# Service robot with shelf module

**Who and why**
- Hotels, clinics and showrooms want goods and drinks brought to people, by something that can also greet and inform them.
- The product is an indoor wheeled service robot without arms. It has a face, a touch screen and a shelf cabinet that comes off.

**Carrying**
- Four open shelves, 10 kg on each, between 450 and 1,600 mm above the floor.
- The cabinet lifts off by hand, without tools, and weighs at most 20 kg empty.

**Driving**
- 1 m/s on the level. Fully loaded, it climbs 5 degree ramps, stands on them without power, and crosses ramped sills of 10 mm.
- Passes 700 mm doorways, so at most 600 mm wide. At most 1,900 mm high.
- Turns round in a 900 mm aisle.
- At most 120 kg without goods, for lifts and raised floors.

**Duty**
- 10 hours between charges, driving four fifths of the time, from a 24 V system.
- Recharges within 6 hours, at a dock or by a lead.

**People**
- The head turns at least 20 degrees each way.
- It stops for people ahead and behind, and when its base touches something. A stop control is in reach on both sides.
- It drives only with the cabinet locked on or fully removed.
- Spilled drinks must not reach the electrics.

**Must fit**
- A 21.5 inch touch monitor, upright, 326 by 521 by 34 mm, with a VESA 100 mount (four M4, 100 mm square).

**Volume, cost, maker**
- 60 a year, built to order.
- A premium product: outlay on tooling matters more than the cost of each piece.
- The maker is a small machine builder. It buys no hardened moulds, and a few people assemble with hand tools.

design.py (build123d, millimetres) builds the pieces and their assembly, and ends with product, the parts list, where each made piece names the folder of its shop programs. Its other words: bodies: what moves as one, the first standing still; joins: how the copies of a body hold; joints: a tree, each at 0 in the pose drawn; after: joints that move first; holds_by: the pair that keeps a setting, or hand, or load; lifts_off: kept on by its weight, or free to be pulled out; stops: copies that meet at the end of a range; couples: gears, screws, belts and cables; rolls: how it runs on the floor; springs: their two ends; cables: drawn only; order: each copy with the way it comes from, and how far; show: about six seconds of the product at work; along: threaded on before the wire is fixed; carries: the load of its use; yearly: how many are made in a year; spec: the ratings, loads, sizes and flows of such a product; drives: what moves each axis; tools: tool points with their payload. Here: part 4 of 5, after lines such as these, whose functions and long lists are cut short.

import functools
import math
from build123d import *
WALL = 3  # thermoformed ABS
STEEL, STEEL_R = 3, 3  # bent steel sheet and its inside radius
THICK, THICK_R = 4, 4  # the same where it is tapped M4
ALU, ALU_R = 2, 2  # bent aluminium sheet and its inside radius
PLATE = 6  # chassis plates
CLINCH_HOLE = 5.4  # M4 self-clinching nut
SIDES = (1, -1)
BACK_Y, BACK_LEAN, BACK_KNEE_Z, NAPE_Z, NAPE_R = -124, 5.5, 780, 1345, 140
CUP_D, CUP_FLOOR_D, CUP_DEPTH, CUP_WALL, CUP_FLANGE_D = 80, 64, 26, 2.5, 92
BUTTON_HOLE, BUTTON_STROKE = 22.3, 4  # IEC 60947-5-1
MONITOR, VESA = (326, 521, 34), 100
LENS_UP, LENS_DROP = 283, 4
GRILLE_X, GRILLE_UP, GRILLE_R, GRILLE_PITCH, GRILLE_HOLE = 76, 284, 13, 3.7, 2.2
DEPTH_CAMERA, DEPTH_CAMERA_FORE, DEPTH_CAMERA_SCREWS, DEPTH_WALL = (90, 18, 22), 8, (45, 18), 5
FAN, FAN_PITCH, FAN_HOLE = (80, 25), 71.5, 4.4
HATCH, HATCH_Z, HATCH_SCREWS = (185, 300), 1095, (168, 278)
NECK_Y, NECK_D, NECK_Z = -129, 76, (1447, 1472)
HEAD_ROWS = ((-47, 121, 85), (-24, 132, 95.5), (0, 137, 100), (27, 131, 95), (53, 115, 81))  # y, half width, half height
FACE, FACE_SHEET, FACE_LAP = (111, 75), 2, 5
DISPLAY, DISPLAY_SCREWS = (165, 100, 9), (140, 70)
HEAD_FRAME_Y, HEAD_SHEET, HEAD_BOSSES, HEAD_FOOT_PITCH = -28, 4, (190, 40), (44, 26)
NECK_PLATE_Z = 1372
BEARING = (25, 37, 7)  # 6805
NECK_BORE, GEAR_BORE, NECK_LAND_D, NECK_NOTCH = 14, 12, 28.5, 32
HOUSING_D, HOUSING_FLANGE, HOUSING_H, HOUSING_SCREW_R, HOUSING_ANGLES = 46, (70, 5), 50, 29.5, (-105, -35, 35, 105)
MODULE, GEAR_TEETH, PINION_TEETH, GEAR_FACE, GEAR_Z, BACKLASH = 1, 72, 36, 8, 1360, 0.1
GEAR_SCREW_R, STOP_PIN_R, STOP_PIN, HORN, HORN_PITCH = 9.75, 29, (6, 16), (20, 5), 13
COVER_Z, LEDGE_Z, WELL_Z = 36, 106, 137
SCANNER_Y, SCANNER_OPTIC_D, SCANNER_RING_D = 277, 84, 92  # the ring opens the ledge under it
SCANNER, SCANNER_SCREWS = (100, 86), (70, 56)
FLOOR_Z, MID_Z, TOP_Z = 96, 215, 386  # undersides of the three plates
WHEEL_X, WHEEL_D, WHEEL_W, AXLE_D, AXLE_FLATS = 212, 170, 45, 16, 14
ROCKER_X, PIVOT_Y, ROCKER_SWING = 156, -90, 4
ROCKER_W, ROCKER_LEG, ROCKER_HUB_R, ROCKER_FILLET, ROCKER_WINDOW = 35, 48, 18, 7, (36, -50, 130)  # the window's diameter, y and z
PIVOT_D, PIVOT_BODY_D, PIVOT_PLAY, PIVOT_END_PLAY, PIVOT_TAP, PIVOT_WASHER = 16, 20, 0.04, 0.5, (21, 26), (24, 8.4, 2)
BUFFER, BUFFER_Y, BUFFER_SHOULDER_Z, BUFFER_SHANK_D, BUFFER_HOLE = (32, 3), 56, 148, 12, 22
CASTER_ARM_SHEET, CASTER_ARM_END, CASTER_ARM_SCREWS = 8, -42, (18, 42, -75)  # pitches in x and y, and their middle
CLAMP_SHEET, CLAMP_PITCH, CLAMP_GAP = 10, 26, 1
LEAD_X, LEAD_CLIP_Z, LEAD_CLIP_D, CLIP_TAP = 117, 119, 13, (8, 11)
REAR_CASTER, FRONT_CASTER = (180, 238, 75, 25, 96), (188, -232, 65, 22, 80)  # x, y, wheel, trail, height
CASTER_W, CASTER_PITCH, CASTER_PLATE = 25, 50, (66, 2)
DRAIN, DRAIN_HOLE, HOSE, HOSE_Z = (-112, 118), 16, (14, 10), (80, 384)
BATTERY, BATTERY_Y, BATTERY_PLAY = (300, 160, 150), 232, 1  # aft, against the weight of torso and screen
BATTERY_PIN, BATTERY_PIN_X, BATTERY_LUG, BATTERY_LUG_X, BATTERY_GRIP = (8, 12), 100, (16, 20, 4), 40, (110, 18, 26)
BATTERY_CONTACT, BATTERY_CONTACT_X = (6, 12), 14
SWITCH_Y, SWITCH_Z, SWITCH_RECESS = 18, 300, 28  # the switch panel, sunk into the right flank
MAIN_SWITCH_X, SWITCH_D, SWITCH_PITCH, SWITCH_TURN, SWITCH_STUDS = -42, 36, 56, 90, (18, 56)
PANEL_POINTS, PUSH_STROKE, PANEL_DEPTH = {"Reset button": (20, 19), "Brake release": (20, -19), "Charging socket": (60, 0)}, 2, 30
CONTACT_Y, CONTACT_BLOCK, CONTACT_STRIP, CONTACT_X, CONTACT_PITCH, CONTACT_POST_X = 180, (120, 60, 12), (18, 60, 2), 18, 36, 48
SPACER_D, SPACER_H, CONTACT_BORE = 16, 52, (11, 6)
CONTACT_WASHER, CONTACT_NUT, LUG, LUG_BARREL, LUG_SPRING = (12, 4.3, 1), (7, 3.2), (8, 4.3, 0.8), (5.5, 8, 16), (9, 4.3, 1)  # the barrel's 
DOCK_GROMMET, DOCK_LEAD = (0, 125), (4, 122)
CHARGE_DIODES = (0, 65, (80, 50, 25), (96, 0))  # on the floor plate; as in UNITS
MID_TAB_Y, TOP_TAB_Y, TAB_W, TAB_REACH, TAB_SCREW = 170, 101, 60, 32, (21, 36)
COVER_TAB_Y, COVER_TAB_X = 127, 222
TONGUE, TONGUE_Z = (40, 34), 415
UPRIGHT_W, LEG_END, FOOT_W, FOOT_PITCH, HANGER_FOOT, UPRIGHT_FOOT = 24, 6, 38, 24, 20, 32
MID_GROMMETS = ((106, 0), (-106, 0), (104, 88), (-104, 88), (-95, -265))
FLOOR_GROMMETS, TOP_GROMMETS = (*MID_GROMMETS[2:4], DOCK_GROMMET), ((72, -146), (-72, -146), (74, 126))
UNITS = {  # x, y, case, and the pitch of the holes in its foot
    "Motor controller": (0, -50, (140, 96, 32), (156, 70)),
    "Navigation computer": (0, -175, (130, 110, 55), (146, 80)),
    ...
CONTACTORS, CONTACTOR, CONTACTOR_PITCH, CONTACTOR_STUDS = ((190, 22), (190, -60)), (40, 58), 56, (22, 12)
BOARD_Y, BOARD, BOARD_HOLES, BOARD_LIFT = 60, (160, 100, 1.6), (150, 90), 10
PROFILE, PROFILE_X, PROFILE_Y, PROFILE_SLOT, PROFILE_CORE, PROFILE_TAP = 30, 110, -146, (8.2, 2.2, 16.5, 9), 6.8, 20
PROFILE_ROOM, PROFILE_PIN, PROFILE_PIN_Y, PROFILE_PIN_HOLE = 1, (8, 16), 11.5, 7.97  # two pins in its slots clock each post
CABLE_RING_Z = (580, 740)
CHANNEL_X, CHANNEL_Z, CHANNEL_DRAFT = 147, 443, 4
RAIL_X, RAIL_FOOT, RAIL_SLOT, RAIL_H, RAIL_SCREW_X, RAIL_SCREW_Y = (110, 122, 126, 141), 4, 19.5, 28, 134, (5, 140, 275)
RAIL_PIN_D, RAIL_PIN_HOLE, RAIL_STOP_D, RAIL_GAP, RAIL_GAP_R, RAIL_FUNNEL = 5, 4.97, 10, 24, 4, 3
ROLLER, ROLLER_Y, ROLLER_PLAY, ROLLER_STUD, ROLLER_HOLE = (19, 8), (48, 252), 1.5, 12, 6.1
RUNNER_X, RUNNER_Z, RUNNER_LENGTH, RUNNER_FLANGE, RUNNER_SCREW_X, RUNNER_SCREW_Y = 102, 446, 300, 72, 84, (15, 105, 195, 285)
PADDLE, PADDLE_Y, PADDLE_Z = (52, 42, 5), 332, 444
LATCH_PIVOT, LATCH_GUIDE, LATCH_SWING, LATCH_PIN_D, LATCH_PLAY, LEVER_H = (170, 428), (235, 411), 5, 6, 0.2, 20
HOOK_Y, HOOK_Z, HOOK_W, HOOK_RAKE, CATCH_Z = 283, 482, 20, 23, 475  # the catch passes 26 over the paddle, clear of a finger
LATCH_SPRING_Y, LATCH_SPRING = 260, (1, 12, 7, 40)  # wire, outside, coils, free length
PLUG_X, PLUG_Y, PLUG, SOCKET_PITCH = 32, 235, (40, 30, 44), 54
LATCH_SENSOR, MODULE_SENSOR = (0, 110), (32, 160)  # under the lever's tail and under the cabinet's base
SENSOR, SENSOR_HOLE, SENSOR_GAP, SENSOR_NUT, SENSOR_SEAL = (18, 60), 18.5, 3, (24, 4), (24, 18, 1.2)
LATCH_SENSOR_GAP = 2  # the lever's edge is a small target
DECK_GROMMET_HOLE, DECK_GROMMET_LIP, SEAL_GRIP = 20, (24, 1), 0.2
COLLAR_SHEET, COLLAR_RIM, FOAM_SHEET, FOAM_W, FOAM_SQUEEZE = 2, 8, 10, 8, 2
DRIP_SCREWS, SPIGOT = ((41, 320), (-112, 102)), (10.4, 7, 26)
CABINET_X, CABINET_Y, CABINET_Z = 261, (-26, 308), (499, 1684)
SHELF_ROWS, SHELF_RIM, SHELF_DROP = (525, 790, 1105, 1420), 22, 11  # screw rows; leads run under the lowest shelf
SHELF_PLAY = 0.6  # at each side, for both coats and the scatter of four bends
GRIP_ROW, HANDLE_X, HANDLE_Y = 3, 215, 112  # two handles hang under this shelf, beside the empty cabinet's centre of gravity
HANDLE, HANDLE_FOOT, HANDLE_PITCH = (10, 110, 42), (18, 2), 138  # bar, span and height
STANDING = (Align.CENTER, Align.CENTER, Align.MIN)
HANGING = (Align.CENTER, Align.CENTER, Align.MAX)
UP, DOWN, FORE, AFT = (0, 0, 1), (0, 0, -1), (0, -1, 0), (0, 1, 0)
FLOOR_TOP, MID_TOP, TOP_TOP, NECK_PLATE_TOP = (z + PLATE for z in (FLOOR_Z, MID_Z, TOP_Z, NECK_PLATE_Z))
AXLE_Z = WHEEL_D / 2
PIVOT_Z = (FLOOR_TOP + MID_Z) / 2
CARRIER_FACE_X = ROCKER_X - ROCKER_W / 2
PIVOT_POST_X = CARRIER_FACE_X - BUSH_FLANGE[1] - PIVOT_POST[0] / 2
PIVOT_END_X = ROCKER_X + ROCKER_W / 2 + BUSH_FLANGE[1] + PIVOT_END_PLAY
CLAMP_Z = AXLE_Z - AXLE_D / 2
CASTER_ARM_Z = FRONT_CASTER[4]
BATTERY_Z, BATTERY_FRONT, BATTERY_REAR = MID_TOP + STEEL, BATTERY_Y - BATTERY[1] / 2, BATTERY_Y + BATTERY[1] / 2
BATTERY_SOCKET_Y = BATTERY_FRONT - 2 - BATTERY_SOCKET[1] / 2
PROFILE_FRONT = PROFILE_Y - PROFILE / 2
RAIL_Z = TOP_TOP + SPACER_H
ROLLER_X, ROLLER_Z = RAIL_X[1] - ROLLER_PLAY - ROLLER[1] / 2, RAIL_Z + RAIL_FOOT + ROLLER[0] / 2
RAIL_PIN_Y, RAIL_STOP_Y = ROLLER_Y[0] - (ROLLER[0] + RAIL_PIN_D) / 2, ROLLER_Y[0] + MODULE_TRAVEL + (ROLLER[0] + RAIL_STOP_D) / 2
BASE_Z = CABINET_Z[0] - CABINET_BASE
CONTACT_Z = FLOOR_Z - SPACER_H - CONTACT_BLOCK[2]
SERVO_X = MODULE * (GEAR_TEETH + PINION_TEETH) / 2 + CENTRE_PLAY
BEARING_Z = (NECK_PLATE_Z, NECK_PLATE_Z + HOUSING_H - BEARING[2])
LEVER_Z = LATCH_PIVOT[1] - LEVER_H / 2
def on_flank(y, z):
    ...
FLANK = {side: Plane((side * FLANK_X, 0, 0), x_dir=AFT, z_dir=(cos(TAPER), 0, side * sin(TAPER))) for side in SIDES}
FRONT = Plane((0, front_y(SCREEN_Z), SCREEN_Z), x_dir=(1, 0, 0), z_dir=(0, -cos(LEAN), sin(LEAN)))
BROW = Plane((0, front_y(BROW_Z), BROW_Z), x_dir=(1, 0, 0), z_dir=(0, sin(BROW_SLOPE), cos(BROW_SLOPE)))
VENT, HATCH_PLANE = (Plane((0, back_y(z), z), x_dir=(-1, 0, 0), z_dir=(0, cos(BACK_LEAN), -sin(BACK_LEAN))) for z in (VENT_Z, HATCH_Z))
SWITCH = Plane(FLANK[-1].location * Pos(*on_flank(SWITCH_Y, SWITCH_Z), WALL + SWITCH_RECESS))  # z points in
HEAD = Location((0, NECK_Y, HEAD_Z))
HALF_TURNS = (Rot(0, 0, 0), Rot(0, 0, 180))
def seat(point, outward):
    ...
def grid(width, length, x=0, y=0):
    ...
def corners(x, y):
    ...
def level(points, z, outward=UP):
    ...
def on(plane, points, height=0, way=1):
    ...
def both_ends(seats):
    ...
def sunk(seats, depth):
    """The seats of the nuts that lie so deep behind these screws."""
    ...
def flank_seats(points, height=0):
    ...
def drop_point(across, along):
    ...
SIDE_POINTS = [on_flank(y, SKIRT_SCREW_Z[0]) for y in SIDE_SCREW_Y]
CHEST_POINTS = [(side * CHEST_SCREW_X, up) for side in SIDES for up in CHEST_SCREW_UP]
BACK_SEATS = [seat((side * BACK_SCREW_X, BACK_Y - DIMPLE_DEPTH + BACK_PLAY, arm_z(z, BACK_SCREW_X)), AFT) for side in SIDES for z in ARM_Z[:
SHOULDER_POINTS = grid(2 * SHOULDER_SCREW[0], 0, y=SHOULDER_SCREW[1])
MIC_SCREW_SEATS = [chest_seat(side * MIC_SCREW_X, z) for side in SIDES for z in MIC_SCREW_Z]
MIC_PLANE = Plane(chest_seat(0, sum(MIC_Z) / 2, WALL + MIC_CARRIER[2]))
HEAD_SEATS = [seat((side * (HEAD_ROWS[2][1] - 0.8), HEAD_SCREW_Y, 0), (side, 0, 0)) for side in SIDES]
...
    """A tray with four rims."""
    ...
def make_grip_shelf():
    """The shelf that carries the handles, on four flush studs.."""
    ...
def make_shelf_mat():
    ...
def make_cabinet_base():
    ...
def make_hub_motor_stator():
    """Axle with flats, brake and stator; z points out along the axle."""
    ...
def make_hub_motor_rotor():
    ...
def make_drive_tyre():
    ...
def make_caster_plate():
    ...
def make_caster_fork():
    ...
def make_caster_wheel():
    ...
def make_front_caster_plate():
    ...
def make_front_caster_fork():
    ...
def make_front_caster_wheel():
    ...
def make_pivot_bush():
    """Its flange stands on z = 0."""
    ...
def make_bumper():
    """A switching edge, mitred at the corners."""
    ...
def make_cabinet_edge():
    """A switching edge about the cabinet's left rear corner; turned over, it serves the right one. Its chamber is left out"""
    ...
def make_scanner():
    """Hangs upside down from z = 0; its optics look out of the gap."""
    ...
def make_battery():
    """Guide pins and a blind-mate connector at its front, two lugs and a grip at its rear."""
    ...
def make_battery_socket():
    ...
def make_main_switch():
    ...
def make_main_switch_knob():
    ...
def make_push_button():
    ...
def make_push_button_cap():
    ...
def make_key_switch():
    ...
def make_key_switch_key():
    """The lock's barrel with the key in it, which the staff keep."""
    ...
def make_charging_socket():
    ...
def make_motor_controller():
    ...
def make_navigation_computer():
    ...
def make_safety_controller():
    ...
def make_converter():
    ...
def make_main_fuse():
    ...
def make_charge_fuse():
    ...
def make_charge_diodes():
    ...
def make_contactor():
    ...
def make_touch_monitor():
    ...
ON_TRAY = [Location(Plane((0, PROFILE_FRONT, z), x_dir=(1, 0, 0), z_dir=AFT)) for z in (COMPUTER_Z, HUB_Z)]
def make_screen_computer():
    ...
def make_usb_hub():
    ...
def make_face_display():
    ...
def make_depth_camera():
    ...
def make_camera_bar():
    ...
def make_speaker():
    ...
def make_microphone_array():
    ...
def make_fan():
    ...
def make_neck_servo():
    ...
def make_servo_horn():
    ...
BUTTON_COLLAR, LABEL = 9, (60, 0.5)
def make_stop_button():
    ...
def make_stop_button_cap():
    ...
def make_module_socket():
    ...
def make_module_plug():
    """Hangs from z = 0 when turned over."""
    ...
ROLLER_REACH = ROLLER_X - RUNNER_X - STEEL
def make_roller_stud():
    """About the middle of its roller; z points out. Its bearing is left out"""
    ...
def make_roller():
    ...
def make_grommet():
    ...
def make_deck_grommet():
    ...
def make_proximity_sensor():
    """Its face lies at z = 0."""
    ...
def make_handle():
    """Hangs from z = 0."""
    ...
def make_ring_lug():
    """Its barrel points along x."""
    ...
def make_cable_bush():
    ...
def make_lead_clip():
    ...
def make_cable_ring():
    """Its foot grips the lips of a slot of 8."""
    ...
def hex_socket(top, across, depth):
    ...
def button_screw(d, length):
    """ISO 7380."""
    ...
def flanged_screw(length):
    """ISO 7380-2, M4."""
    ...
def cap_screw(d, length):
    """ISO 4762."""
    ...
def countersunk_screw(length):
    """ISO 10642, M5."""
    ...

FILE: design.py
@functools.cache
def tapping_screw(d, length):
    return turned([(0, -length), (0.1 * d, -length), (d / 2, 0.8 * d - length), (d / 2, 0), (0.95 * d, 0), (0.95 * d, 0.48 * d), (0.62 * d, 0.83 * d), (0, 0.83 * d)])


@functools.cache
def shoulder_screw():
    """Head and thread as ISO 7379, 6 with M5; the shoulder is 4 long."""
    with BuildPart() as part:
        add(turned([(0, -13.5), (2.5, -13.5), (2.5, -4), (LATCH_PIN_D / 2, -4), (LATCH_PIN_D / 2, 0), (5, 0), (5, 4.5), (0, 4.5)]))
        add(hex_socket(4.5, 3, 2.5), mode=Mode.SUBTRACT)
    return part.part


@functools.cache
def clinch_nut():
    return turned([(2, -0.9), (CLINCH_HOLE / 2, -0.9), (CLINCH_HOLE / 2, 0), (3.95, 0), (3.95, 2), (2, 2)])


@functools.cache
def rod(d, length):
    """A dowel pin, or a clinch stud without its flush head"""
    with BuildPart() as part:
        Cylinder(d / 2, length, align=STANDING)
        chamfer(top_edges(part), d / 10)
    return part.part


@functools.cache
def lock_nut(d):
    """ISO 10511."""
    across, hexagon, height = {4: (7, 3.2, 5), 5: (8, 4.7, 6.2), 6: (10, 5.2, 7)}[d]
    with BuildPart() as part:
        with BuildSketch():
            RegularPolygon(across / 2, 6, major_radius=False)
        extrude(amount=hexagon)
        Cylinder(across / 2 - 0.3, height, align=STANDING)
        Cylinder(d / 2, height, align=STANDING, mode=Mode.SUBTRACT)
    return part.part


def plain_nut(d, across, height):
    with BuildPart() as part:
        with BuildSketch():
            RegularPolygon(across / 2, 6, major_radius=False)
            Circle(d / 2, mode=Mode.SUBTRACT)
        extrude(amount=height)
    return part.part


def set_screw(length):
    """ISO 4026, M6."""
    with BuildPart() as part:
        add(turned([(0, -length), (2, -length), (3, 1 - length), (3, 0), (0, 0)]))
        add(hex_socket(0, 3, 3.5), mode=Mode.SUBTRACT)
    return part.part


@functools.cache
def standoff(d, length):
    """Hexagonal, with a stud below and a tapped hole above."""
    with BuildPart() as part:
        with BuildSketch():
            RegularPolygon({3: 5.5, 4: 7}[d] / 2, 6, major_radius=False)
        extrude(amount=length)
        Cylinder(d / 2, PLATE, align=HANGING)
        holes(level([(0, 0)], length), d, 2 * d + 1)
    return part.part


@functools.cache
def slot_nut():
    """For a slot of 8; z = 0 is the profile's face. Its sprung ball keeps it where it is put."""
    lip = PROFILE_SLOT[1]
    half = [(3.9, -0.5), (3.9, -lip), (7.5, -lip), (7.5, -2 * lip), (5, -7)]
    with BuildPart() as part:
        with BuildSketch(Plane.XZ):
            Polygon(*half[::-1], *[(-x, z) for x, z in half], align=None)
        extrude(amount=10, both=True)
        with Locations((0, 6.5, -PROFILE_SLOT[3])):
            Cone(1, 2, PROFILE_SLOT[3] - 7, align=STANDING)
        holes(level([(0, 0)], 0), 5)
    return part.part


@functools.cache
def bonding_nut():
    return turned([(2, 0), (8, 0), (8, 1), (4, 1), (4, 5), (2, 5)])


# ---------------------------------------------------------------- where things go
def at(points, z):
    return [Pos(x, y, z) for x, y in points]


def in_slots(seats, thickness):
    """The slot nuts behind these screws."""
    outwards = [place.z_axis.direction for place in seats]
    return [Location(Plane(place.position - out * thickness, x_dir=Vector(UP).cross(out), z_dir=out)) for place, out in zip(seats, outwards)]


def moved(place, seats):
    return [place * each for each in seats]


def shelf_nuts(z):
    seats = shelf_seats(z)
    return sunk(seats[:4], 2 * ALU) + sunk(seats[4:], 2 * ALU + SHELF_PLAY)


def casters(caster):
    return at(grid(2 * caster[0], 0, y=caster[1]), 0)


def caster_axles(caster):
    return [place * Location((0, caster[3], caster[2] / 2), (0, 90, 0)) for place in casters(caster)]


def lug_place(x, y):
    """On a terminal stud, aimed at the lead's way up."""
    return Location(Plane((x, y, LUG_Z), x_dir=(math.copysign(DOCK_LEAD[0], x) - x, DOCK_LEAD[1] - y, 0), z_dir=UP))


WHEEL_SIDES = ((1, "left", 1), (2, "right", -1))
CARRIERS = at(grid(2 * ROCKER_X, 0), AXLE_Z)
HUBS = both_ends([Location((WHEEL_X, 0, AXLE_Z), (0, 90, 0))])
PIVOT_POSTS = at(grid(2 * PIVOT_POST_X, 0, y=PIVOT_Y), PIVOT_Z)
PIVOT_ENDS = [seat((side * PIVOT_END_X, PIVOT_Y, PIVOT_Z), (side, 0, 0)) for side in SIDES]
BUSHES = [seat((side * ROCKER_X + way * ROCKER_W / 2, PIVOT_Y, PIVOT_Z), (way, 0, 0)) for side in SIDES for way in SIDES]
CASTER_ARMS = [Pos(ROCKER_X, 0, CASTER_ARM_Z), Location((-ROCKER_X, 0, CASTER_ARM_Z + CASTER_ARM_SHEET), (0, 180, 0))]
STRIP_STUD_POINTS, TERMINAL_POINTS = CONTACT_STUD_POINTS[::2], CONTACT_STUD_POINTS[1::2]
STRIP_FACE_Z, CONTACT_TOP = CONTACT_Z - CONTACT_STRIP[2] / 2, CONTACT_Z + CONTACT_BLOCK[2]
LUG_Z = CONTACT_TOP + CONTACT_WASHER[2] + CONTACT_NUT[1]  # each lug lies between two nuts, so that no plastic carries its pressure
LUGS = [lug_place(*point) for point in TERMINAL_POINTS]
SENSORS = [Pos(*LATCH_SENSOR, LEVER_Z - LATCH_SENSOR_GAP), Pos(*MODULE_SENSOR, BASE_Z - SENSOR_GAP)]
CUPS = flank_seats([drop_point(0, 0)], -2 * WALL)
CUP_FLOOR = 2 * WALL - CUP_DEPTH
BUTTONS = [cup * Pos(0, 0, CUP_FLOOR + LABEL[1]) for cup in CUPS]
NECK = Pos(0, NECK_Y, 0)
PINION = Location((SERVO_X, NECK_Y, 0), (0, 0, 180 / PINION_TEETH))
DECK_RAILS = at(grid(2 * RAIL_SCREW_X, 0, y=RAIL_MIDDLE), RAIL_Z)
MAIN_SWITCH_PLACE = SWITCH.location * Pos(MAIN_SWITCH_X, 0)
RAIL_STOPS = [rail * rail_stop_seat(side) for rail, side in zip(DECK_RAILS, SIDES)]
RUNNERS = [Pos(0, RUNNER_MIDDLE, BASE_Z) * turn * Pos(RUNNER_X, 0) for turn in HALF_TURNS]
ROLLERS = [seat((side * ROLLER_X, y, ROLLER_Z), (side, 0, 0)) for side in SIDES for y in ROLLER_Y]
SHELVES = [Pos(0, SHELF_Y, z - SHELF_DROP) for z in SHELF_ROWS]
CABINET_EDGES = [Pos(CABINET_X, CABINET_Y[1], sum(CABINET_Z) / 2), Location((-CABINET_X, CABINET_Y[1], sum(CABINET_Z) / 2), (0, 180, 0))]
GRIP_Z = SHELF_ROWS[GRIP_ROW - 1] - SHELF_DROP
SENSOR_BACK = FRONT.offset(CARRIER_BACK)
HATCH_SEATS = on(HATCH_PLANE, grid(*HATCH_SCREWS), WALL)
FAN_SEATS = on(VENT, grid(FAN_PITCH, FAN_PITCH))
TRAY_UNIT_SEATS = on(TRAY_PLANE, TRAY_UNIT_POINTS, -STEEL, -1)
TOP_FLANGE_Z = CABINET_Z[1] - 2 * ALU
CABINET_NUTS = {
    **{f"shelf {k} nuts": shelf_nuts(z) for k, z in enumerate(SHELF_ROWS, 1)},
    "top nuts": sunk(CABINET_TOP_SEATS, 2 * ALU),
    "wall nuts": level(FLANGE_POINTS, CABINET_Z[0] + ALU),
    "base nuts": level(RUNNER_POINTS + CATCH_POINTS, CABINET_Z[0])}

FASTENERS = {  # piece: {what it holds: seats}
    "Button screw M3x8": {
        "board": level(BOARD_POINTS, MID_TOP + BOARD_LIFT + BOARD[2]),
        "display": moved(HEAD, on(HEAD_FRAME_PLANE, grid(*DISPLAY_SCREWS), 0, -1))},
    "Button screw M3x10": {"depth camera": DEPTH_CAMERA_SEATS},
    "Button screw M4x6": {"cabinet top": CABINET_TOP_SEATS, "spring seat": level([(0, LATCH_SPRING_Y)], TOP_TOP)},
    "Button screw M4x8": {
        "switch bracket": level(SWITCH_FOOT_POINTS, MID_TOP + STEEL),
        "main switch": SWITCH_SEATS,
        "hangers": foot_seats(HANGERS, HANGER_FOOT, -1),
        "units": level(UNIT_POINTS, MID_TOP + STEEL),
        "charge diodes": level(CHARGE_DIODE_POINTS, FLOOR_TOP + STEEL),
        "socket": level(SOCKET_POINTS, TOP_TOP + STEEL),
        "drip tray": level(DRIP_SCREWS, TOP_TOP + STEEL),
        "shelves": CABINET_SEATS,
        "tray units": TRAY_UNIT_SEATS,
        "covers": both_ends(COVER_SEATS),
        "cabinet base": level(FLANGE_POINTS, BASE_Z, DOWN)},
    "Button screw M4x10": {
        "front bracket": foot_seats(MID_UPRIGHTS[:1], UPRIGHT_FOOT, 1),
        "rear bracket": foot_seats(MID_UPRIGHTS[1:], UPRIGHT_FOOT, 1),
        "top brackets": foot_seats(TOP_UPRIGHTS, UPRIGHT_FOOT, 1),
        "top tabs": level(tab_points(TOP_Z, TOP_TAB_Y), TOP_TOP),
        "hatch": HATCH_SEATS,
        "monitor": on(MONITOR_BACK, grid(VESA, VESA), -STEEL, -1),
        "neck housing": level(at_neck(HOUSING_POINTS), NECK_PLATE_TOP + HOUSING_FLANGE[1]),
        "head frame": level(at_neck(HEAD_FOOT_POINTS), NECK_Z[1] + HEAD_SHEET),
        "runners": level(RUNNER_POINTS + CATCH_POINTS, BASE_Z - STEEL, DOWN),
        "plug": level(PLUG_POINTS, CABINET_Z[0])},
    "Button screw M4x12": {"battery socket": level(BATTERY_SOCKET_POINTS, BATTERY_Z + STEEL)},
    "Flanged screw M4x8": {
        "torso front": FRONT_WALL_SEATS,
        "torso back": BACK_WALL_SEATS,
        "end skirts": both_ends(SKIRT_SEATS),
        "side skirts": flank_seats(SIDE_POINTS),
        "deck": DECK_SEATS},
    "Flanged screw M4x10": {"torso front": before_seam(STRIP_SEATS), "torso back": behind_seam(STRIP_SEATS)},
    "Button screw M4x35": {"fan": FAN_SEATS},
    "Button screw M5x10": {
        "cover rails": level(corners(COVER_TAB_X, COVER_TAB_Y), FLOOR_Z - THICK, DOWN),
        "side frames": level(tab_points(MID_TOP, MID_TAB_Y), MID_TOP + THICK),
        "latch bracket": level(LATCH_FOOT_POINTS, TOP_TOP + STEEL),
        "post brackets": level(POST_BRACKET_POINTS, TOP_TOP + STEEL) + POST_BRACKET_SEATS,
        "flank rails": ARM_SEATS[::3] + ARM_SEATS[2::3],
        "tray": TRAY_SEATS[1::2],
        "screen bracket": SCREEN_BRACKET_SEATS[::2]},
    "Countersunk screw M5x12": {"scanners": level(SCANNER_POINTS, MID_TOP)},
    "Button screw M5x12": {"battery": level(BATTERY_LUG_POINTS, BATTERY_Z + BATTERY_LUG[2])},
    "Button screw M5x16": SETTING_SEATS,
    "Button screw M6x8": {
        "rear casters": level(REAR_CASTER_POINTS, FLOOR_Z - CASTER_PLATE[1], DOWN),
        **{f"{side} front caster": level(caster_points(way * FRONT_CASTER[0], FRONT_CASTER[1]), CASTER_ARM_Z - CASTER_PLATE[1], DOWN) for _, side, way in WHEEL_SIDES}},
    "Cap screw M2.5x12": {"servo": level(at_neck(SERVO_POINTS, SERVO_X), NECK_PLATE_Z, DOWN)},
    "Cap screw M3x16": {"pinion": moved(PINION, level(grid(HORN_PITCH, 0), GEAR_Z, DOWN)), "gear": level(at_neck(GEAR_SCREW_POINTS), GEAR_Z, DOWN)},

    "Cap screw M6x16": {
        "pivot posts": level(PIVOT_POST_POINTS, FLOOR_Z, DOWN),
        "lower posts": level(BUFFER_POINTS + LOWER_POINTS, FLOOR_Z, DOWN),
        "contact posts": level(CONTACT_POST_POINTS, FLOOR_TOP),
        "contact block": level(CONTACT_POST_POINTS, CONTACT_Z + CONTACT_BORE[1], DOWN),
        "mid plate": level(CHASSIS_POST_POINTS, MID_TOP),
        "upper posts": level(UPPER_POINTS, MID_Z, DOWN),
        "rail posts": level(RAIL_POINTS, TOP_Z, DOWN),
        "top plate": level(UPPER_POINTS, TOP_TOP),
        "deck rails": level(RAIL_POINTS, RAIL_Z + RAIL_FOOT),
        **{f"rail stop {k}": [place] for k, place in enumerate(RAIL_STOPS, 1)}},
    "Cap screw M6x20": {
        **{f"{side} axle": level(grid(0, CLAMP_PITCH, way * ROCKER_X), CLAMP_Z - CLAMP_SHEET, DOWN) for _, side, way in WHEEL_SIDES},
        **{f"{side} arm": level(arm_points(way * ROCKER_X), CASTER_ARM_Z, DOWN) for _, side, way in WHEEL_SIDES}},
    "Cap screw M8x20": {
        "torso posts": level(PROFILE_POINTS, MID_Z, DOWN),
        "neck plate": level(PROFILE_POINTS, NECK_PLATE_TOP),
        "pivots": [place * Pos(0, 0, PIVOT_WASHER[2]) for place in PIVOT_ENDS]},
    "Set screw M6x12": {"pivot shaft": [place * SET_SCREW_SEAT for place in PIVOT_POSTS]},
    "Tapping screw": {
        "carriers": on(FRONT, CHEST_POINTS) + MIC_SCREW_SEATS,
        "cameras": CAMERA_SEATS,
        "microphones": MIC_BOARD_SEATS,
        "head rear": moved(HEAD, HEAD_SEATS),
        "paddle": PADDLE_SEATS},
    "Long tapping screw": {"head front": moved(HEAD, on(HEAD_FRAME_PLANE, grid(*HEAD_BOSSES), 0, -1))},
    "Shoulder screw": {"latch": LATCH_PIN_SEATS},
    "Clinch nut": {**CABINET_NUTS, "tray nuts": sunk(TRAY_UNIT_SEATS, STEEL + ALU), "switch nuts": sunk(SWITCH_SEATS, 2 * STEEL)},
    "Clinch stud M4x10": {"top studs": level(STUD_POINTS, CABINET_Z[1], DOWN), "handle studs": level(HANDLE_POINTS, GRIP_Z + ALU, DOWN)},
    "Clinch stud M4x20": {"contact studs": level(STRIP_STUD_POINTS, STRIP_FACE_Z)},
    "Terminal stud": {"terminals": level(TERMINAL_POINTS, STRIP_FACE_Z)},
    "Terminal nut": {"terminal nuts": level(TERMINAL_POINTS, CONTACT_TOP + CONTACT_WASHER[2])},
    "Spring washer": {"terminal springs": level(TERMINAL_POINTS, LUG_Z + LUG[2])},
    "Washer M4": {"contact washers": level(CONTACT_STUD_POINTS, CONTACT_TOP)},
    "Lock nut M4": {
        "top locks": level(STUD_POINTS, TOP_FLANGE_Z, DOWN),
        "handle locks": level(HANDLE_POINTS, GRIP_Z - HANDLE_FOOT[1], DOWN),
        "contact locks": level(STRIP_STUD_POINTS, CONTACT_TOP + CONTACT_WASHER[2]),
        "terminal locks": level(TERMINAL_POINTS, LUG_Z + LUG[2] + LUG_SPRING[2]),
        "fan locks": sunk(FAN_SEATS, WALL + FAN[1])},
    "Lock nut M5": {"latch locks": sunk(LATCH_PIN_SEATS, 2 * STEEL + 1)},
    "Lock nut M6": {
        "roller locks": sunk(ROLLERS, ROLLER_REACH + STEEL),
        **{f"rail lock {k}": sunk([place], RAIL_X[2] - RAIL_X[1]) for k, place in enumerate(RAIL_STOPS, 1)}},
    "Washer M8": {"pivot washers": PIVOT_ENDS},
    "Sensor nut": {
        "latch sensor nuts": level([LATCH_SENSOR], TOP_TOP) + level([LATCH_SENSOR], TOP_Z, DOWN),
        "module sensor nuts": level([MODULE_SENSOR], CHANNEL_Z + SENSOR_SEAL[2] - SEAL_GRIP) + level([MODULE_SENSOR], CHANNEL_Z - WALL, DOWN)},
    "Bonding nut": {"hatch nuts": sunk(HATCH_SEATS, 2 * WALL)},
    "Slot nut": {"slot nuts": in_slots(POST_BRACKET_SEATS + SCREEN_BRACKET_SEATS, STEEL) + in_slots(ARM_SEATS, THICK) + in_slots(TRAY_SEATS, ALU)},
    "Standoff M3x10": {"board posts": level(BOARD_POINTS, MID_TOP)},
    "Standoff M4x30": {"back posts": [seat((place.position.X, PROFILE_FRONT, place.position.Z), AFT) for place in BACK_SEATS]},
    "Standoff M4x65": {"shoulder posts": level(SHOULDER_POINTS, NECK_PLATE_TOP)},
}


def fitted(piece, shape):
    return [place * shape for seats in FASTENERS[piece].values() for place in seats]


def copies_at(places, shape):
    return [place * shape for place in places]


if __name__ == "__main__":
    inner_ring, outer_ring = tube(28.8, BEARING[0], BEARING[2]), tube(BEARING[1], 29.3, BEARING[2])  # without balls, cage and seals
    assembly = Compound(children=[
        Pos(0, 0, FLOOR_Z) * make_floor_plate(),  # Floor plate-1
        Pos(0, 0, MID_Z) * make_mid_plate(),  # Mid plate-1
        Pos(0, 0, TOP_Z) * make_top_plate(),  # Top plate-1
        *copies_at(at(LOWER_POINTS, FLOOR_TOP), make_lower_post()),  # Lower post
        *copies_at(at(UPPER_POINTS, MID_TOP), make_upper_post()),  # Upper post
        *copies_at(at(CONTACT_POST_POINTS, FLOOR_Z - SPACER_H) + at(RAIL_POINTS, TOP_TOP), make_spacer()),  # Spacer
        *copies_at(PIVOT_POSTS, make_pivot_post()),  # Pivot post
        Location((0, PIVOT_Y, PIVOT_Z), (0, 90, 0)) * make_pivot_shaft(),  # Pivot shaft-1
        *copies_at(CARRIERS, make_wheel_carrier()),  # Wheel carrier
        *copies_at(BUSHES, make_pivot_bush()),  # Pivot bush
        *copies_at(CASTER_ARMS, make_caster_arm()),  # Caster arm
        *copies_at(at(BUFFER_POINTS, FLOOR_TOP), make_buffer_post()),  # Buffer post
        *copies_at(at(BUFFER_POINTS, FLOOR_TOP) + at(BUFFER_POINTS, BUFFER_SHOULDER_Z - BUFFER[1]), tube(BUFFER[0], BUFFER_SHANK_D, BUFFER[1])),  # Buffer
        *copies_at(both_ends([Pos(ROCKER_X, 0, CLAMP_Z - CLAMP_SHEET)]), make_axle_clamp()),  # Axle clamp
        *copies_at(both_ends([Pos(LEAD_X, 0, LEAD_CLIP_Z)]), make_lead_clip()),  # Lead clip
        *copies_at(HUBS, make_hub_motor_stator()),  # Hub motor stator
        *copies_at(HUBS, make_hub_motor_rotor()),  # Hub motor rotor
        *copies_at(HUBS, make_drive_tyre()),  # Drive tyre
        *copies_at(casters(REAR_CASTER), make_caster_plate()),  # Caster plate
        *copies_at(casters(REAR_CASTER), make_caster_fork()),  # Caster fork
        *copies_at(caster_axles(REAR_CASTER), make_caster_wheel()),  # Caster wheel
        *copies_at(casters(FRONT_CASTER), make_front_caster_plate()),  # Front caster plate
        *copies_at(casters(FRONT_CASTER), make_front_caster_fork()),  # Front caster fork
        *copies_at(caster_axles(FRONT_CASTER), make_front_caster_wheel()),  # Front caster wheel
        Pos(0, 0, MID_TOP) * make_battery_tray(),  # Battery tray-1
        Pos(0, BATTERY_Y, BATTERY_Z) * make_battery(),  # Battery-1
        Pos(0, BATTERY_SOCKET_Y, BATTERY_Z) * make_battery_socket(),  # Battery socket-1
        *copies_at(BATTERY_CONTACTS, rod(*BATTERY_CONTACT)),  # Battery contact
        SWITCH.location * make_switch_bracket(),  # Switch bracket-1
        MAIN_SWITCH_PLACE * make_main_switch(),  # Main switch-1
        MAIN_SWITCH_PLACE * make_main_switch_knob(),  # Main switch knob-1
        PANEL_SEATS["Reset button"] * make_push_button(),  # Reset button-1
        PANEL_SEATS["Reset button"] * make_push_button_cap(),  # Reset button cap-1
        PANEL_SEATS["Brake release"] * make_key_switch(),  # Brake release-1
        PANEL_SEATS["Brake release"] * make_key_switch_key(),  # Brake release key-1
        PANEL_SEATS["Charging socket"] * make_charging_socket(),  # Charging socket-1
        Pos(0, CONTACT_Y, CONTACT_Z) * make_contact_block(),  # Contact block-1
        *copies_at(at(grid(2 * CONTACT_X, 0, y=CONTACT_Y), STRIP_FACE_Z), make_contact_strip()),  # Contact strip
        *copies_at(LUGS, make_ring_lug()),  # Ring lug
        Pos(*CHARGE_DIODES[:2], FLOOR_TOP) * make_charge_diodes(),  # Charge diodes-1
        *copies_at(both_ends([COVER_RAIL.location]), make_cover_rail()),  # Cover rail
        *copies_at(HALF_TURNS, make_chassis_cover()),  # Chassis cover
        *copies_at(HALF_TURNS, make_bumper()),  # Bumper
        *copies_at(both_ends([Pos(0, 0, WELL_Z)]), make_gap_plate()),  # Gap plate
        *copies_at(both_ends([Pos(0, -SCANNER_Y, MID_Z)]), make_scanner()),  # Laser scanner
        Pos(*UNITS["Motor controller"][:2], MID_TOP) * make_motor_controller(),  # Motor controller-1
        Pos(*UNITS["Navigation computer"][:2], MID_TOP) * make_navigation_computer(),  # Navigation computer-1
        Pos(*UNITS["Safety controller"][:2], MID_TOP) * make_safety_controller(),  # Safety controller-1
        Pos(*UNITS["Converter"][:2], MID_TOP) * make_converter(),  # Converter-1
        Pos(*UNITS["Main fuse"][:2], MID_TOP) * make_main_fuse(),  # Main fuse-1
        Pos(*UNITS["Charge fuse"][:2], MID_TOP) * make_charge_fuse(),  # Charge fuse-1
        *copies_at(at(CONTACTORS, MID_TOP), make_contactor()),  # Contactor
        Pos(0, BOARD_Y, MID_TOP + BOARD_LIFT) * make_power_board(),  # Power board-1
        *copies_at(at(FLOOR_GROMMETS, FLOOR_Z) + at(MID_GROMMETS, MID_Z) + at(TOP_GROMMETS, TOP_Z), make_grommet()),  # Grommet
        *copies_at(HANGERS, make_skirt_hanger()),  # Skirt hanger
        *copies_at(MID_UPRIGHTS + TOP_UPRIGHTS, make_shell_bracket()),  # Shell bracket
        *copies_at(both_ends([SIDE_FRAME.location]), make_side_frame()),  # Side frame
        *copies_at(HALF_TURNS, make_end_skirt()),  # End skirt
        FLANK[1].offset(-WALL).location * make_side_skirt(),  # Side skirt-1
        FLANK[-1].location * make_switch_skirt(),  # Switch skirt-1
        SWITCH.offset(-SWITCH_RECESS).location * make_switch_well(),  # Switch well-1
        *copies_at(both_ends([FLANK[1].offset(-2 * WALL).location * Pos(*on_flank(way * TOP_TAB_Y, TONGUE_Z)) for way in SIDES]), make_skirt_tongue()),  # Skirt tongue
        make_deck(),  # Deck-1
        *copies_at(at(RAIL_POINTS, CHANNEL_Z - WALL), make_deck_grommet()),  # Deck grommet
        Pos(PLUG_X, PLUG_Y - PLUG[1] / 2, CHANNEL_Z - WALL - COLLAR_SHEET) * make_socket_collar(),  # Socket collar-1
        Location((0, BACK_Y + FOAM_SHEET, CHANNEL_Z), (90, 0, 0)) * make_deck_seal(),  # Deck seal-1
        Pos(0, 0, TOP_TOP) * make_drip_tray(),  # Drip tray-1
        Pos(*DRAIN, HOSE_Z[0]) * tube(*HOSE, HOSE_Z[1] - HOSE_Z[0]),  # Drain hose-1
        Pos(*DRAIN, HOSE_Z[1] - 12) * tube(HOSE[0] + 1, HOSE[0] - 2 * SEAL_GRIP, 7),  # Hose clip-1
        *copies_at(SENSORS, make_proximity_sensor()),  # Proximity sensor
        Pos(*MODULE_SENSOR, CHANNEL_Z) * tube(*SENSOR_SEAL),  # Sensor seal-1
        DECK_RAILS[0] * make_deck_rail(),  # Deck rail-1
        DECK_RAILS[1] * make_right_deck_rail(),  # Right deck rail-1
        *copies_at(at(grid(2 * ROLLER_X, 0, y=RAIL_PIN_Y), RAIL_Z), rod(RAIL_PIN_D, RAIL_H)),  # Rail pin
        Pos(0, 0, TOP_TOP) * make_latch_bracket(),  # Latch bracket-1
        LEVER.location * make_latch_lever(),  # Latch lever-1
        Pos(0, LATCH_SPRING_Y, TOP_TOP) * make_latch_spring(),  # Latch spring-1
        Pos(0, PADDLE_Y, PADDLE_Z) * make_release_paddle(),  # Release paddle-1
        Pos(PLUG_X, PLUG_Y - PLUG[1] / 2, TOP_TOP) * make_module_socket(),  # Module socket-1
        *copies_at(at(PROFILE_POINTS, MID_TOP), make_torso_post()),  # Torso post
        *copies_at(at(PROFILE_PIN_POINTS, MID_Z), rod(*PROFILE_PIN)),  # Post pin
        *copies_at(at(grid(2 * PROFILE_X, 0, y=PROFILE_FRONT), TOP_TOP), make_post_bracket()),  # Post bracket
        *copies_at([Pos(*centre, z) * turn for centre, turn in zip(TOP_GROMMETS, HALF_TURNS) for z in CABLE_RING_Z], make_cable_ring()),  # Cable ring
        FLANK_RAIL[1].location * make_left_flank_rail(),  # Left flank rail-1
        FLANK_RAIL[-1].location * make_right_flank_rail(),  # Right flank rail-1
        TRAY_PLANE.location * make_computer_tray(),  # Computer tray-1
        ON_TRAY[0] * make_screen_computer(),  # Screen computer-1
        ON_TRAY[1] * make_usb_hub(),  # USB hub-1
        MONITOR_BACK.location * make_screen_bracket(),  # Screen bracket-1
        MONITOR_BACK.location * make_touch_monitor(),  # Touch monitor-1
        *copies_at([FLANK[1].offset(-2 * WALL).location, FLANK[-1].offset(WALL).location], make_flank_insert()),  # Flank insert
        *copies_at(CUPS, make_button_cup()),  # Button cup
        *copies_at([cup * Pos(0, 0, CUP_FLOOR) for cup in CUPS], tube(LABEL[0], BUTTON_HOLE, LABEL[1])),  # Stop button shield
        *copies_at(BUTTONS, make_stop_button()),  # Stop button
        *copies_at(BUTTONS, make_stop_button_cap()),  # Stop button cap
        *copies_at(sunk(CUPS, CUP_WALL - CUP_FLOOR) + sunk(PANEL_SEATS.values(), STEEL), tube(29, 22, 6)),  # Ring nut
        make_torso_front(),  # Torso front-1
        FRONT.location * make_sensor_carrier(),  # Sensor carrier-1
        SENSOR_BACK.location * Pos(0, LENS_UP) * make_camera_bar(),  # Camera bar-1
        *copies_at(moved(SENSOR_BACK.location, at(grid(2 * GRILLE_X, 0, y=GRILLE_UP), 0)), make_speaker()),  # Speaker
        BROW.location * Pos(0, -DEPTH_CAMERA_FORE, WALL) * make_depth_camera(),  # Depth camera-1
        make_microphone_carrier(),  # Microphone carrier-1
        MIC_PLANE.location * make_microphone_array(),  # Microphone array-1
        make_torso_back(),  # Torso back-1
        VENT.location * Location((0, 0, -WALL), (180, 0, 0)) * make_fan(),  # Fan-1
        HATCH_PLANE.location * make_hatch(),  # Hatch-1
        NECK * Pos(0, 0, NECK_PLATE_Z) * make_neck_plate(),  # Neck plate-1
        NECK * Pos(0, 0, NECK_PLATE_Z) * make_neck_housing(),  # Neck housing-1
        *copies_at([NECK * Pos(0, 0, z) for z in BEARING_Z], outer_ring),  # Bearing outer ring
        *copies_at([NECK * Pos(0, 0, z) for z in BEARING_Z], inner_ring),  # Bearing inner ring
        NECK * Pos(0, 0, NECK_Z[1] + HEAD_SHEET) * make_cable_bush(),  # Cable bush-1
        NECK * Pos(0, 0, NECK_FOOT_Z) * make_neck(),  # Neck-1
        NECK * Pos(0, 0, GEAR_Z) * make_neck_gear(),  # Neck gear-1
        NECK * Pos(0, 0, GEAR_Z - 2) * tube(GEAR_BORE + 0.3, GEAR_BORE - 2, 12),  # Cable sleeve-1
        NECK * Pos(-STOP_PIN_R, 0, GEAR_Z) * rod(*STOP_PIN),  # Neck stop pin-1
        PINION * Pos(0, 0, GEAR_Z) * make_neck_pinion(),  # Neck pinion-1
        NECK * Pos(SERVO_X, 0, NECK_PLATE_TOP) * make_neck_servo(),  # Neck servo-1
        PINION * Pos(0, 0, NECK_PLATE_TOP - HORN[1]) * make_servo_horn(),  # Servo horn-1
        HEAD * make_head_frame(),  # Head frame-1
        HEAD * HEAD_FRAME_PLANE.offset(HEAD_SHEET).location * make_face_display(),  # Face display-1
        HEAD * make_head_front(),  # Head front-1
        HEAD * Plane.XZ.offset(-HEAD_ROWS[0][0] - FACE_SHEET).location * make_face_window(),  # Face window-1
        HEAD * make_head_rear(),  # Head rear-1
        CABINET * make_cabinet_wall(),  # Cabinet wall-1
        Pos(0, CABINET_MIDDLE, CABINET_Z[1] - ALU) * make_cabinet_top(),  # Cabinet top-1
        Pos(0, CABINET_MIDDLE, BASE_Z) * make_cabinet_base(),  # Cabinet base-1
        *copies_at(CABINET_EDGES, make_cabinet_edge()),  # Cabinet edge

        *copies_at(SHELVES[:GRIP_ROW - 1] + SHELVES[GRIP_ROW:], make_shelf()),  # Shelf
        SHELVES[GRIP_ROW - 1] * make_grip_shelf(),  # Grip shelf-1
        *copies_at(at(grid(2 * HANDLE_X, 0, y=HANDLE_Y), GRIP_Z), make_handle()),  # Handle
        *copies_at(moved(Pos(0, 0, ALU), SHELVES), make_shelf_mat()),  # Shelf mat
        *copies_at(RUNNERS, make_runner()),  # Runner
        *copies_at(ROLLERS, make_roller_stud()),  # Roller stud
        *copies_at(ROLLERS, make_roller()),  # Roller
        Pos(0, HOOK_Y, BASE_Z) * make_catch(),  # Catch-1
        Location((*PLUG_MIDDLE, BASE_Z), (0, 180, 0)) * make_module_plug(),  # Module plug-1
        *fitted("Button screw M3x8", button_screw(3, 8)),  # Button screw M3x8
        *fitted("Button screw M3x10", button_screw(3, 10)),  # Button screw M3x10
        *fitted("Button screw M4x6", button_screw(4, 6)),  # Button screw M4x6
        *fitted("Button screw M4x8", button_screw(4, 8)),  # Button screw M4x8
        *fitted("Button screw M4x10", button_screw(4, 10)),  # Button screw M4x10
        *fitted("Button screw M4x12", button_screw(4, 12)),  # Button screw M4x12
        *fitted("Flanged screw M4x8", flanged_screw(8)),  # Flanged screw M4x8
        *fitted("Flanged screw M4x10", flanged_screw(10)),  # Flanged screw M4x10
        *fitted("Button screw M4x35", button_screw(4, 35)),  # Button screw M4x35
        *fitted("Button screw M5x10", button_screw(5, 10)),  # Button screw M5x10
        *fitted("Button screw M5x12", button_screw(5, 12)),  # Button screw M5x12
        *fitted("Button screw M5x16", button_screw(5, 16)),  # Button screw M5x16
        *fitted("Button screw M6x8", button_screw(6, 8)),  # Button screw M6x8
        *fitted("Countersunk screw M5x12", countersunk_screw(12)),  # Countersunk screw M5x12
        *fitted("Cap screw M2.5x12", cap_screw(2.5, 12)),  # Cap screw M2.5x12
        *fitted("Cap screw M3x16", cap_screw(3, 16)),  # Cap screw M3x16
        *fitted("Cap screw M6x16", cap_screw(6, 16)),  # Cap screw M6x16
        *fitted("Cap screw M6x20", cap_screw(6, 20)),  # Cap screw M6x20
        *fitted("Cap screw M8x20", cap_screw(8, 20)),  # Cap screw M8x20
        *fitted("Set screw M6x12", set_screw(12)),  # Set screw M6x12
        *fitted("Tapping screw", tapping_screw(2.9, 9.5)),  # Tapping screw
        *fitted("Long tapping screw", tapping_screw(2.9, 13)),  # Long tapping screw
        *fitted("Shoulder screw", shoulder_screw()),  # Shoulder screw
        *fitted("Clinch nut", clinch_nut()),  # Clinch nut
        *fitted("Clinch stud M4x10", rod(4, 10)),  # Clinch stud M4x10
        *fitted("Clinch stud M4x20", rod(4, 20)),  # Clinch stud M4x20
        *fitted("Terminal stud", rod(4, 25)),  # Terminal stud
        *fitted("Terminal nut", plain_nut(4, *CONTACT_NUT)),  # Terminal nut
        *fitted("Spring washer", tube(*LUG_SPRING)),  # Spring washer
        *fitted("Sensor nut", plain_nut(SENSOR[0], *SENSOR_NUT)),  # Sensor nut
        *fitted("Lock nut M4", lock_nut(4)),  # Lock nut M4
        *fitted("Lock nut M5", lock_nut(5)),  # Lock nut M5
        *fitted("Lock nut M6", lock_nut(6)),  # Lock nut M6
        *fitted("Washer M4", tube(*CONTACT_WASHER)),  # Washer M4
        *fitted("Washer M8", tube(*PIVOT_WASHER)),  # Washer M8
        *fitted("Bonding nut", bonding_nut()),  # Bonding nut
        *fitted("Slot nut", slot_nut()),  # Slot nut
        *fitted("Standoff M3x10", standoff(3, BOARD_LIFT)),  # Standoff M3x10
        *fitted("Standoff M4x30", standoff(4, 30)),  # Standoff M4x30
        *fitted("Standoff M4x65", standoff(4, 65)),  # Standoff M4x65
    ])


# ---------------------------------------------------------------- pieces
WHITE, BLACK, POWDER = "#f1f2f5 plastic", "#151515 plastic", "#f1f2f5 paint"
STEEL_SHEET, ALU_SHEET, ALU_BAR, EXTRUSION = "mild steel S235", "aluminium 5052-H32", "aluminium 6061-T6", "aluminium 6063-T6"
MADE = {
    ("ABS", WHITE): ("Torso front", "Torso back", "End skirt", "Side skirt", "Switch skirt", "Skirt tongue", "Deck", "Hatch"),
    ("ABS", BLACK): ("Chassis cover", "Gap plate", "Flank insert"),
    ("acrylic", "#08080a plastic"): ("Face window",),
    ("PA12", POWDER): ("Head front", "Head rear", "Sensor carrier"),
    ("PA12", BLACK): ("Button cup", "Microphone carrier", "Switch well"),
    ("PA12", "#151515 paint"): ("Drip tray",),
    ("PA12", "#4c9a3c paint"): ("Release paddle",),
    ("acetal (POM)", BLACK): ("Neck pinion", "Contact block"),
    ("silicone", "grey rubber"): ("Shelf mat",),
    ("rubber EPDM", "black rubber"): ("Socket collar",),
    ("foam", "black rubber"): ("Deck seal",),
    (STEEL_SHEET, "zinc steel"): ("Floor plate", "Battery tray", "Cover rail", "Side frame", "Skirt hanger", "Shell bracket", "Post bracket", "Left flank rail",
                                  "Right flank rail", "Screen bracket", "Latch bracket", "Latch lever", "Runner", "Catch", "Axle clamp", "Switch bracket"),
    ("structural steel S355", "zinc steel"): ("Caster arm",),
    (ALU_SHEET, "aluminium"): ("Mid plate", "Top plate", "Neck plate", "Computer tray", "Head frame"),
    (ALU_SHEET, POWDER): ("Cabinet wall", "Cabinet top", "Cabinet base", "Shelf", "Grip shelf"),
    (ALU_BAR, "aluminium"): ("Lower post", "Upper post", "Spacer", "Pivot post", "Buffer post", "Wheel carrier", "Neck housing", "Neck gear"),
    (ALU_BAR, POWDER): ("Neck",),
    (EXTRUSION, "aluminium"): ("Torso post", "Deck rail", "Right deck rail"),
    ("alloy steel 42CrMo4", "nickel"): ("Pivot shaft",),
    ("spring steel", "spring steel"): ("Latch spring",),
    ("brass C260", "nickel"): ("Contact strip",),
    ("FR4", "green"): ("Power board",),
}
PITCH = {2.5: 0.45, 3: 0.5, 4: 0.7, 5: 0.8, 6: 1, 8: 1.25, 18: 1, 22: 1.5}


def thread(d, start, end, male=False):
    return {"male": male, "d": d, "pitch": PITCH[d], "from": list(start), "to": list(end)}


def tapped(d, points, z0, z1):
    return [thread(d, (x, y, z0), (x, y, z1)) for x, y in points]


def unit(name, finish, grams, material="aluminium", threads=()):
    return {"bought": name, "finish": finish, "material": material, "grams": grams, **({"threads": list(threads)} if threads else {})}


def standoff_unit(d, length):
    threads = [thread(d, (0, 0, 0), (0, 0, -PLATE), True), thread(d, (0, 0, length), (0, 0, length - 2 * d - 1))]
    return unit(f"hexagon standoff M{d} x {length}, male-female", "zinc steel", round(0.02 * d * d * length), "steel", threads)


HUB_MOTOR = "brushless hub motor 6.5 inch 24 V 250 W, 8 N m, with 4096 count encoder and spring-applied 8 N m brake"
SWIVEL_CASTER = "swivel caster {} mm, polyurethane wheel, ball bearings, 75 kg"
NECK_SERVO = "bus servo 24 V 0.7 A, gearbox 258:1, 1.5 N m, with absolute encoder"
STOP_BUTTON = "emergency stop button 22 mm, twist release, 2 NC contacts 24 V 3 A"
STANDARDS = {"Button screw": "ISO7380 {} with locking patch", "Cap screw": "ISO4762 {} with locking patch",  # patch: DIN 267-28
             "Countersunk screw": "ISO10642 {} with locking patch", "Set screw": "ISO4026 {} with locking patch", "Clinch stud": "STUD {}"}
MAIN_SWITCH = "battery isolator switch 48 V 100 A, with detents at off and on"
BATTERY_CONNECTOR = "blind-mate battery connector with floating contacts, 60 A, charge 20 A and data"
PUSH_BUTTON = "push button 22 mm, blue, 1 NO contact, momentary, 24 V 1 A"
KEY_SWITCH = "key switch 22 mm, with detents at off and on, key free at off only, 2 NO contacts, 24 V 1 A"
TRACK_ROLLER = "track roller 19 x 8 on a sealed ball bearing, with M6 stud, 800 N"
PANEL_THREAD = [thread(22, (0, 0, 0), (0, 0, -PANEL_DEPTH), True)]
BOUGHT = {
    "Hub motor stator": unit(HUB_MOTOR, "blackened steel", 2400, "steel"),
    "Hub motor rotor": unit(HUB_MOTOR, "black paint", 1300),
    "Drive tyre": unit(HUB_MOTOR, "black rubber", 500, "polyurethane"),
    **{f"{name} {part}": unit(SWIVEL_CASTER.format(caster[2]), finish, grams, material)
       for name, caster, masses in (("Caster", REAR_CASTER, (140, 130, 130)), ("Front caster", FRONT_CASTER, (140, 115, 100)))
       for (part, finish, material), grams in zip((("plate", "zinc steel", "steel"), ("fork", "zinc steel", "steel"), ("wheel", "dark grey plastic", "polyurethane")), masses)},
    "Pivot bush": unit("PTFE-lined wrapped steel bush 16 x 18 x 12, with flange 24", "zinc steel", 6, "steel"),
    "Buffer": unit("rubber washer 12 x 32 x 3", "black rubber", 3, "rubber NBR"),
    "Battery": unit("lithium-ion battery 25.2 V 80 Ah, 60 A, with BMS protection, thermistor and separate charge port", "dark grey plastic", 11200, "ABS"),
    "Battery socket": unit(BATTERY_CONNECTOR, "black plastic", 130, "PA6"),
    "Battery contact": unit(BATTERY_CONNECTOR, "nickel", 2.8, "brass C360"),  # its charge and data pins are left out
    "Main switch": unit(MAIN_SWITCH, "black plastic", 140, "PA6"),
    "Main switch knob": unit(MAIN_SWITCH, "#c0281e plastic", 15, "PA6"),
    "Reset button": unit(PUSH_BUTTON, "black plastic", 20, "PA6", PANEL_THREAD),
    "Reset button cap": unit(PUSH_BUTTON, "#1c50b0 plastic", 2, "PA6"),
    "Brake release": unit(KEY_SWITCH, "black plastic", 25, "PA6", PANEL_THREAD),
    "Brake release key": unit(KEY_SWITCH, "nickel", 25, "brass C360"),
    "Charging socket": unit("charging socket 22 mm, three keyed touch-proof poles, 30 V 16 A", "black plastic", 25, "PA6", PANEL_THREAD),
    "Roller stud": unit(TRACK_ROLLER, "zinc steel", 9, "steel", [thread(6, (0, 0, -ROLLER_REACH), (0, 0, -ROLLER_REACH - ROLLER_STUD), True)]),
    "Roller": unit(TRACK_ROLLER, "steel", 12, "steel"),
    **{f"Flanged screw M4x{length}": unit(f"flanged button head screw M4 x {length} (ISO 7380-2) with locking patch", "stainless steel", 1.5, "stainless steel 304",
                                          [thread(4, (0, 0, 0), (0, 0, -length), True)]) for length in (8, 10)},
    "Main fuse": unit("fuse holder with MIDI fuse 58 V 50 A", "black plastic", 50, "PA6"),
    "Charge fuse": unit("fuse holder with blade fuse 58 V 20 A", "black plastic", 40, "PA6"),
    "Charge diodes": unit("ideal-diode module 60 V 25 A, two inputs, each blocking in reverse", "aluminium", 150),
    "Ring lug": unit("crimp ring lug M4 for 2.5 mm2, tinned", "nickel", 1.5, "copper"),
    "Terminal stud": unit("self-clinching stud M4 x 25, phosphor bronze, tinned", "nickel", 2.6, "phosphor bronze", [thread(4, (0, 0, 2), (0, 0, 25), True)]),
    "Terminal nut": {"bought": "ISO4032 M4", "finish": "brass"},
    "Spring washer": unit("conical spring washer 4.3 x 9 x 1 (DIN 6796)", "zinc steel", 0.4, "steel"),  # drawn flat, as tightened
    "Proximity sensor": unit("inductive safety sensor M18 x 1, 24 V 1 W, two outputs, 5 mm on any metal, with its cable", "nickel", 70, "brass C360",
                             [thread(18, (0, 0, 0), (0, 0, -SENSOR[1]), True)]),
    "Sensor nut": unit("thin nut M18 x 1", "nickel", 8, "brass C360", [thread(18, (0, 0, 0), (0, 0, SENSOR_NUT[1]))]),
    "Sensor seal": unit("sealing washer 18 x 24 x 1.2", "black rubber", 0.3, "rubber EPDM"),
    "Deck grommet": unit("sealing grommet 16 for a 20 hole in 3 sheet", "black rubber", 1, "rubber EPDM"),
    "Drain hose": unit("silicone hose 10 x 14, 304 long", "black rubber", 27, "silicone"),
    "Hose clip": unit("ear clamp 14 x 7", "stainless steel", 2, "stainless steel 304"),  # without its ear
    "Handle": unit("bow handle 110 x 42 with flat feet, 500 N", "black paint", 45),
    "Contactor": unit("DC contactor 60 A, coil 24 V 3 W with suppressor, mirror contact", "black plastic", 190, "PA6"),
    "Motor controller": unit("two-axis brushless motor controller 24 V, 2 x 15 A, 30 A peak, CANopen, with 4 W logic supply, precharge, two STO inputs and encoder outputs",
                             "black paint", 480),
    "Navigation computer": unit("fanless navigation computer 24 V 30 W with IMU, Wi-Fi and LTE", "dark grey paint", 950),
    "Safety controller": unit("safety controller 24 V 5 W, two-channel inputs, speed monitor for two encoders, monitored 2 A outputs, Ethernet", "#e0c020 plastic", 300, "PC"),
    "Converter": unit("DC-DC converter 24 V to 12 V 10 A", "aluminium", 260),
    "Laser scanner": unit("safety laser scanner 275 degrees, 24 V 4 W, Ethernet", "#101010 plastic", 670, "PC", tapped(5, grid(*SCANNER_SCREWS), 0, -10)),
    "Bumper": unit("safety switching edge 28 x 16, mitred to shape, 24 V, 8k2 end resistor", "#151515 rubber", 480, "rubber EPDM"),
    "Cabinet edge": unit("safety switching edge 28 x 16 for a corner, 1170 long, 24 V, wired through, with sleeved four-core lead", "#151515 rubber", 650, "rubber EPDM"),
    "Grommet": unit("rubber grommet 22 for a 26 hole in 6 plate", "black rubber", 3, "rubber EPDM"),
    "Lead clip": unit("stand-off cable clip 13, with M4 stud", "black plastic", 3, "PA6", [
        thread(4, (CARRIER_FACE_X - LEAD_X, 0, 0), (CARRIER_FACE_X - LEAD_X + PLATE, 0, 0), True)]),
    "Cable ring": unit("cable clip 22 for slot 8", "black plastic", 3, "PA6"),
    "Cable bush": unit("push-in cable grommet 11 for a 14 bore", "black rubber", 1, "TPE"),
    "Cable sleeve": unit("push-in cable sleeve 10 x 12 for a 12 bore", "black rubber", 1, "TPE"),
    "Module socket": unit("blind-mate docking connector, socket with floating contacts, 24 V 2 A and data", "black plastic", 110, "PA6"),
    "Module plug": unit("blind-mate docking connector, plug with identity chip, 8k2 presence loop and sealed entry for two leads", "black plastic", 55, "PA6", tapped(4, grid(PLUG[0] - 16, 0), 0, 8)),
    "Screen computer": unit("mini computer 12 V 25 W", "dark grey paint", 600),
    "USB hub": unit("USB hub 12 V 2 W with servo bus port and fan outlet", "black paint", 140),
    "Touch monitor": unit("open-frame touch monitor 21.5 inch, 12 V 22 W, VESA 100", "#2b2b2d plastic", 4600, "steel", tapped(4, grid(VESA, VESA), 0, 8)),
    "Face display": unit("LCD display 7 inch, USB 5 V 3 W", "black plastic", 210, "steel", tapped(3, grid(*DISPLAY_SCREWS), 0, 7)),
    "Camera bar": unit("colour and thermal camera module, USB 5 V 3 W", "#0c0c24 plastic", 60, "PC"),
    "Depth camera": unit("stereo depth camera, USB 5 V 2 W", "#101010 plastic", 70, threads=[
        thread(3, (x, DEPTH_CAMERA[1] / 2, z), (x, DEPTH_CAMERA[1] / 2 - 7, z)) for x, z in grid(DEPTH_CAMERA_SCREWS[0], 0, y=DEPTH_CAMERA_SCREWS[1] - WALL)]),
    "Microphone array": unit("four-microphone array with 2 x 2 W amplifier, USB 5 V", "black plastic", 20, "FR4"),
    "Speaker": unit("loudspeaker 28 mm, 4 ohm 2 W", "black plastic", 12, "steel"),
    "Fan": unit("fan 80 x 25, 12 V 2 W", "black plastic", 80, "PBT-GF30"),
    "Neck servo": unit(NECK_SERVO, "black plastic", 52, "PA6", tapped(2.5, SERVO_POINTS, 0, 7)),
    "Servo horn": unit(NECK_SERVO, "aluminium", 5, threads=tapped(3, grid(HORN_PITCH, 0), 0, HORN[1] - 0.1)),
    "Stop button": unit(STOP_BUTTON, "black plastic", 35, "PA6", [thread(22, (0, 0, 0), (0, 0, -32), True)]),
    "Stop button cap": unit(STOP_BUTTON, "#d81e14 plastic", 8, "PA6"),
    "Stop button shield": unit("yellow backing disc 60 for a 22 mm button", "#f0d000 plastic", 2, "PVC"),
    "Ring nut": unit("ring nut M22 x 1.5", "black plastic", 2, "PA6", [thread(22, (0, 0, 0), (0, 0, 6))]),
    "Shoulder screw": unit("shoulder screw 6 x 4, M5", "blackened steel", 5, "steel", [thread(5, (0, 0, -4), (0, 0, -13.5), True)]),
    "Bonding nut": unit("bonding nut M4 with a 16 mm base", "stainless steel", 3, "stainless steel 304", [thread(4, (0, 0, 0), (0, 0, 5))]),
    "Washer M4": unit("large washer 4.3 x 12 x 1 (ISO 7093)", "zinc steel", 0.8, "steel"),
    "Washer M8": unit("large washer 8.4 x 24 x 2 (ISO 7093)", "zinc steel", 6.2, "steel"),
    "Slot nut": unit("T-slot nut M5 for slot 8, with spring ball", "zinc steel", 10, "steel", [thread(5, (0, 0, -0.5), (0, 0, -7))]),
    "Standoff M3x10": standoff_unit(3, BOARD_LIFT),
    "Standoff M4x30": standoff_unit(4, 30),
    "Standoff M4x65": standoff_unit(4, 65),
    "Bearing outer ring": {"bought": "BEARING 6805"},
    "Bearing inner ring": {"bought": "BEARING 6805"},
    "Rail pin": {"bought": "ISO2338 5x28"},
    "Post pin": {"bought": "ISO2338 8x16"},
    "Neck stop pin": {"bought": "ISO2338 6x16"},
    "Tapping screw": {"bought": "TAPPING 2.9x9.5"},
    "Long tapping screw": {"bought": "TAPPING 2.9x13"},
    "Clinch nut": {"bought": "CLINCH M4"},
    "Lock nut M4": {"bought": "ISO10511 M4"},
    "Lock nut M5": {"bought": "ISO7040 M5"},
    "Lock nut M6": {"bought": "ISO7040 M6"},
    **{name: {"bought": standard.format(name.split()[-1]), "finish": "stainless steel"} for name in FASTENERS
       for kind, standard in STANDARDS.items() if name.startswith(kind)},
}
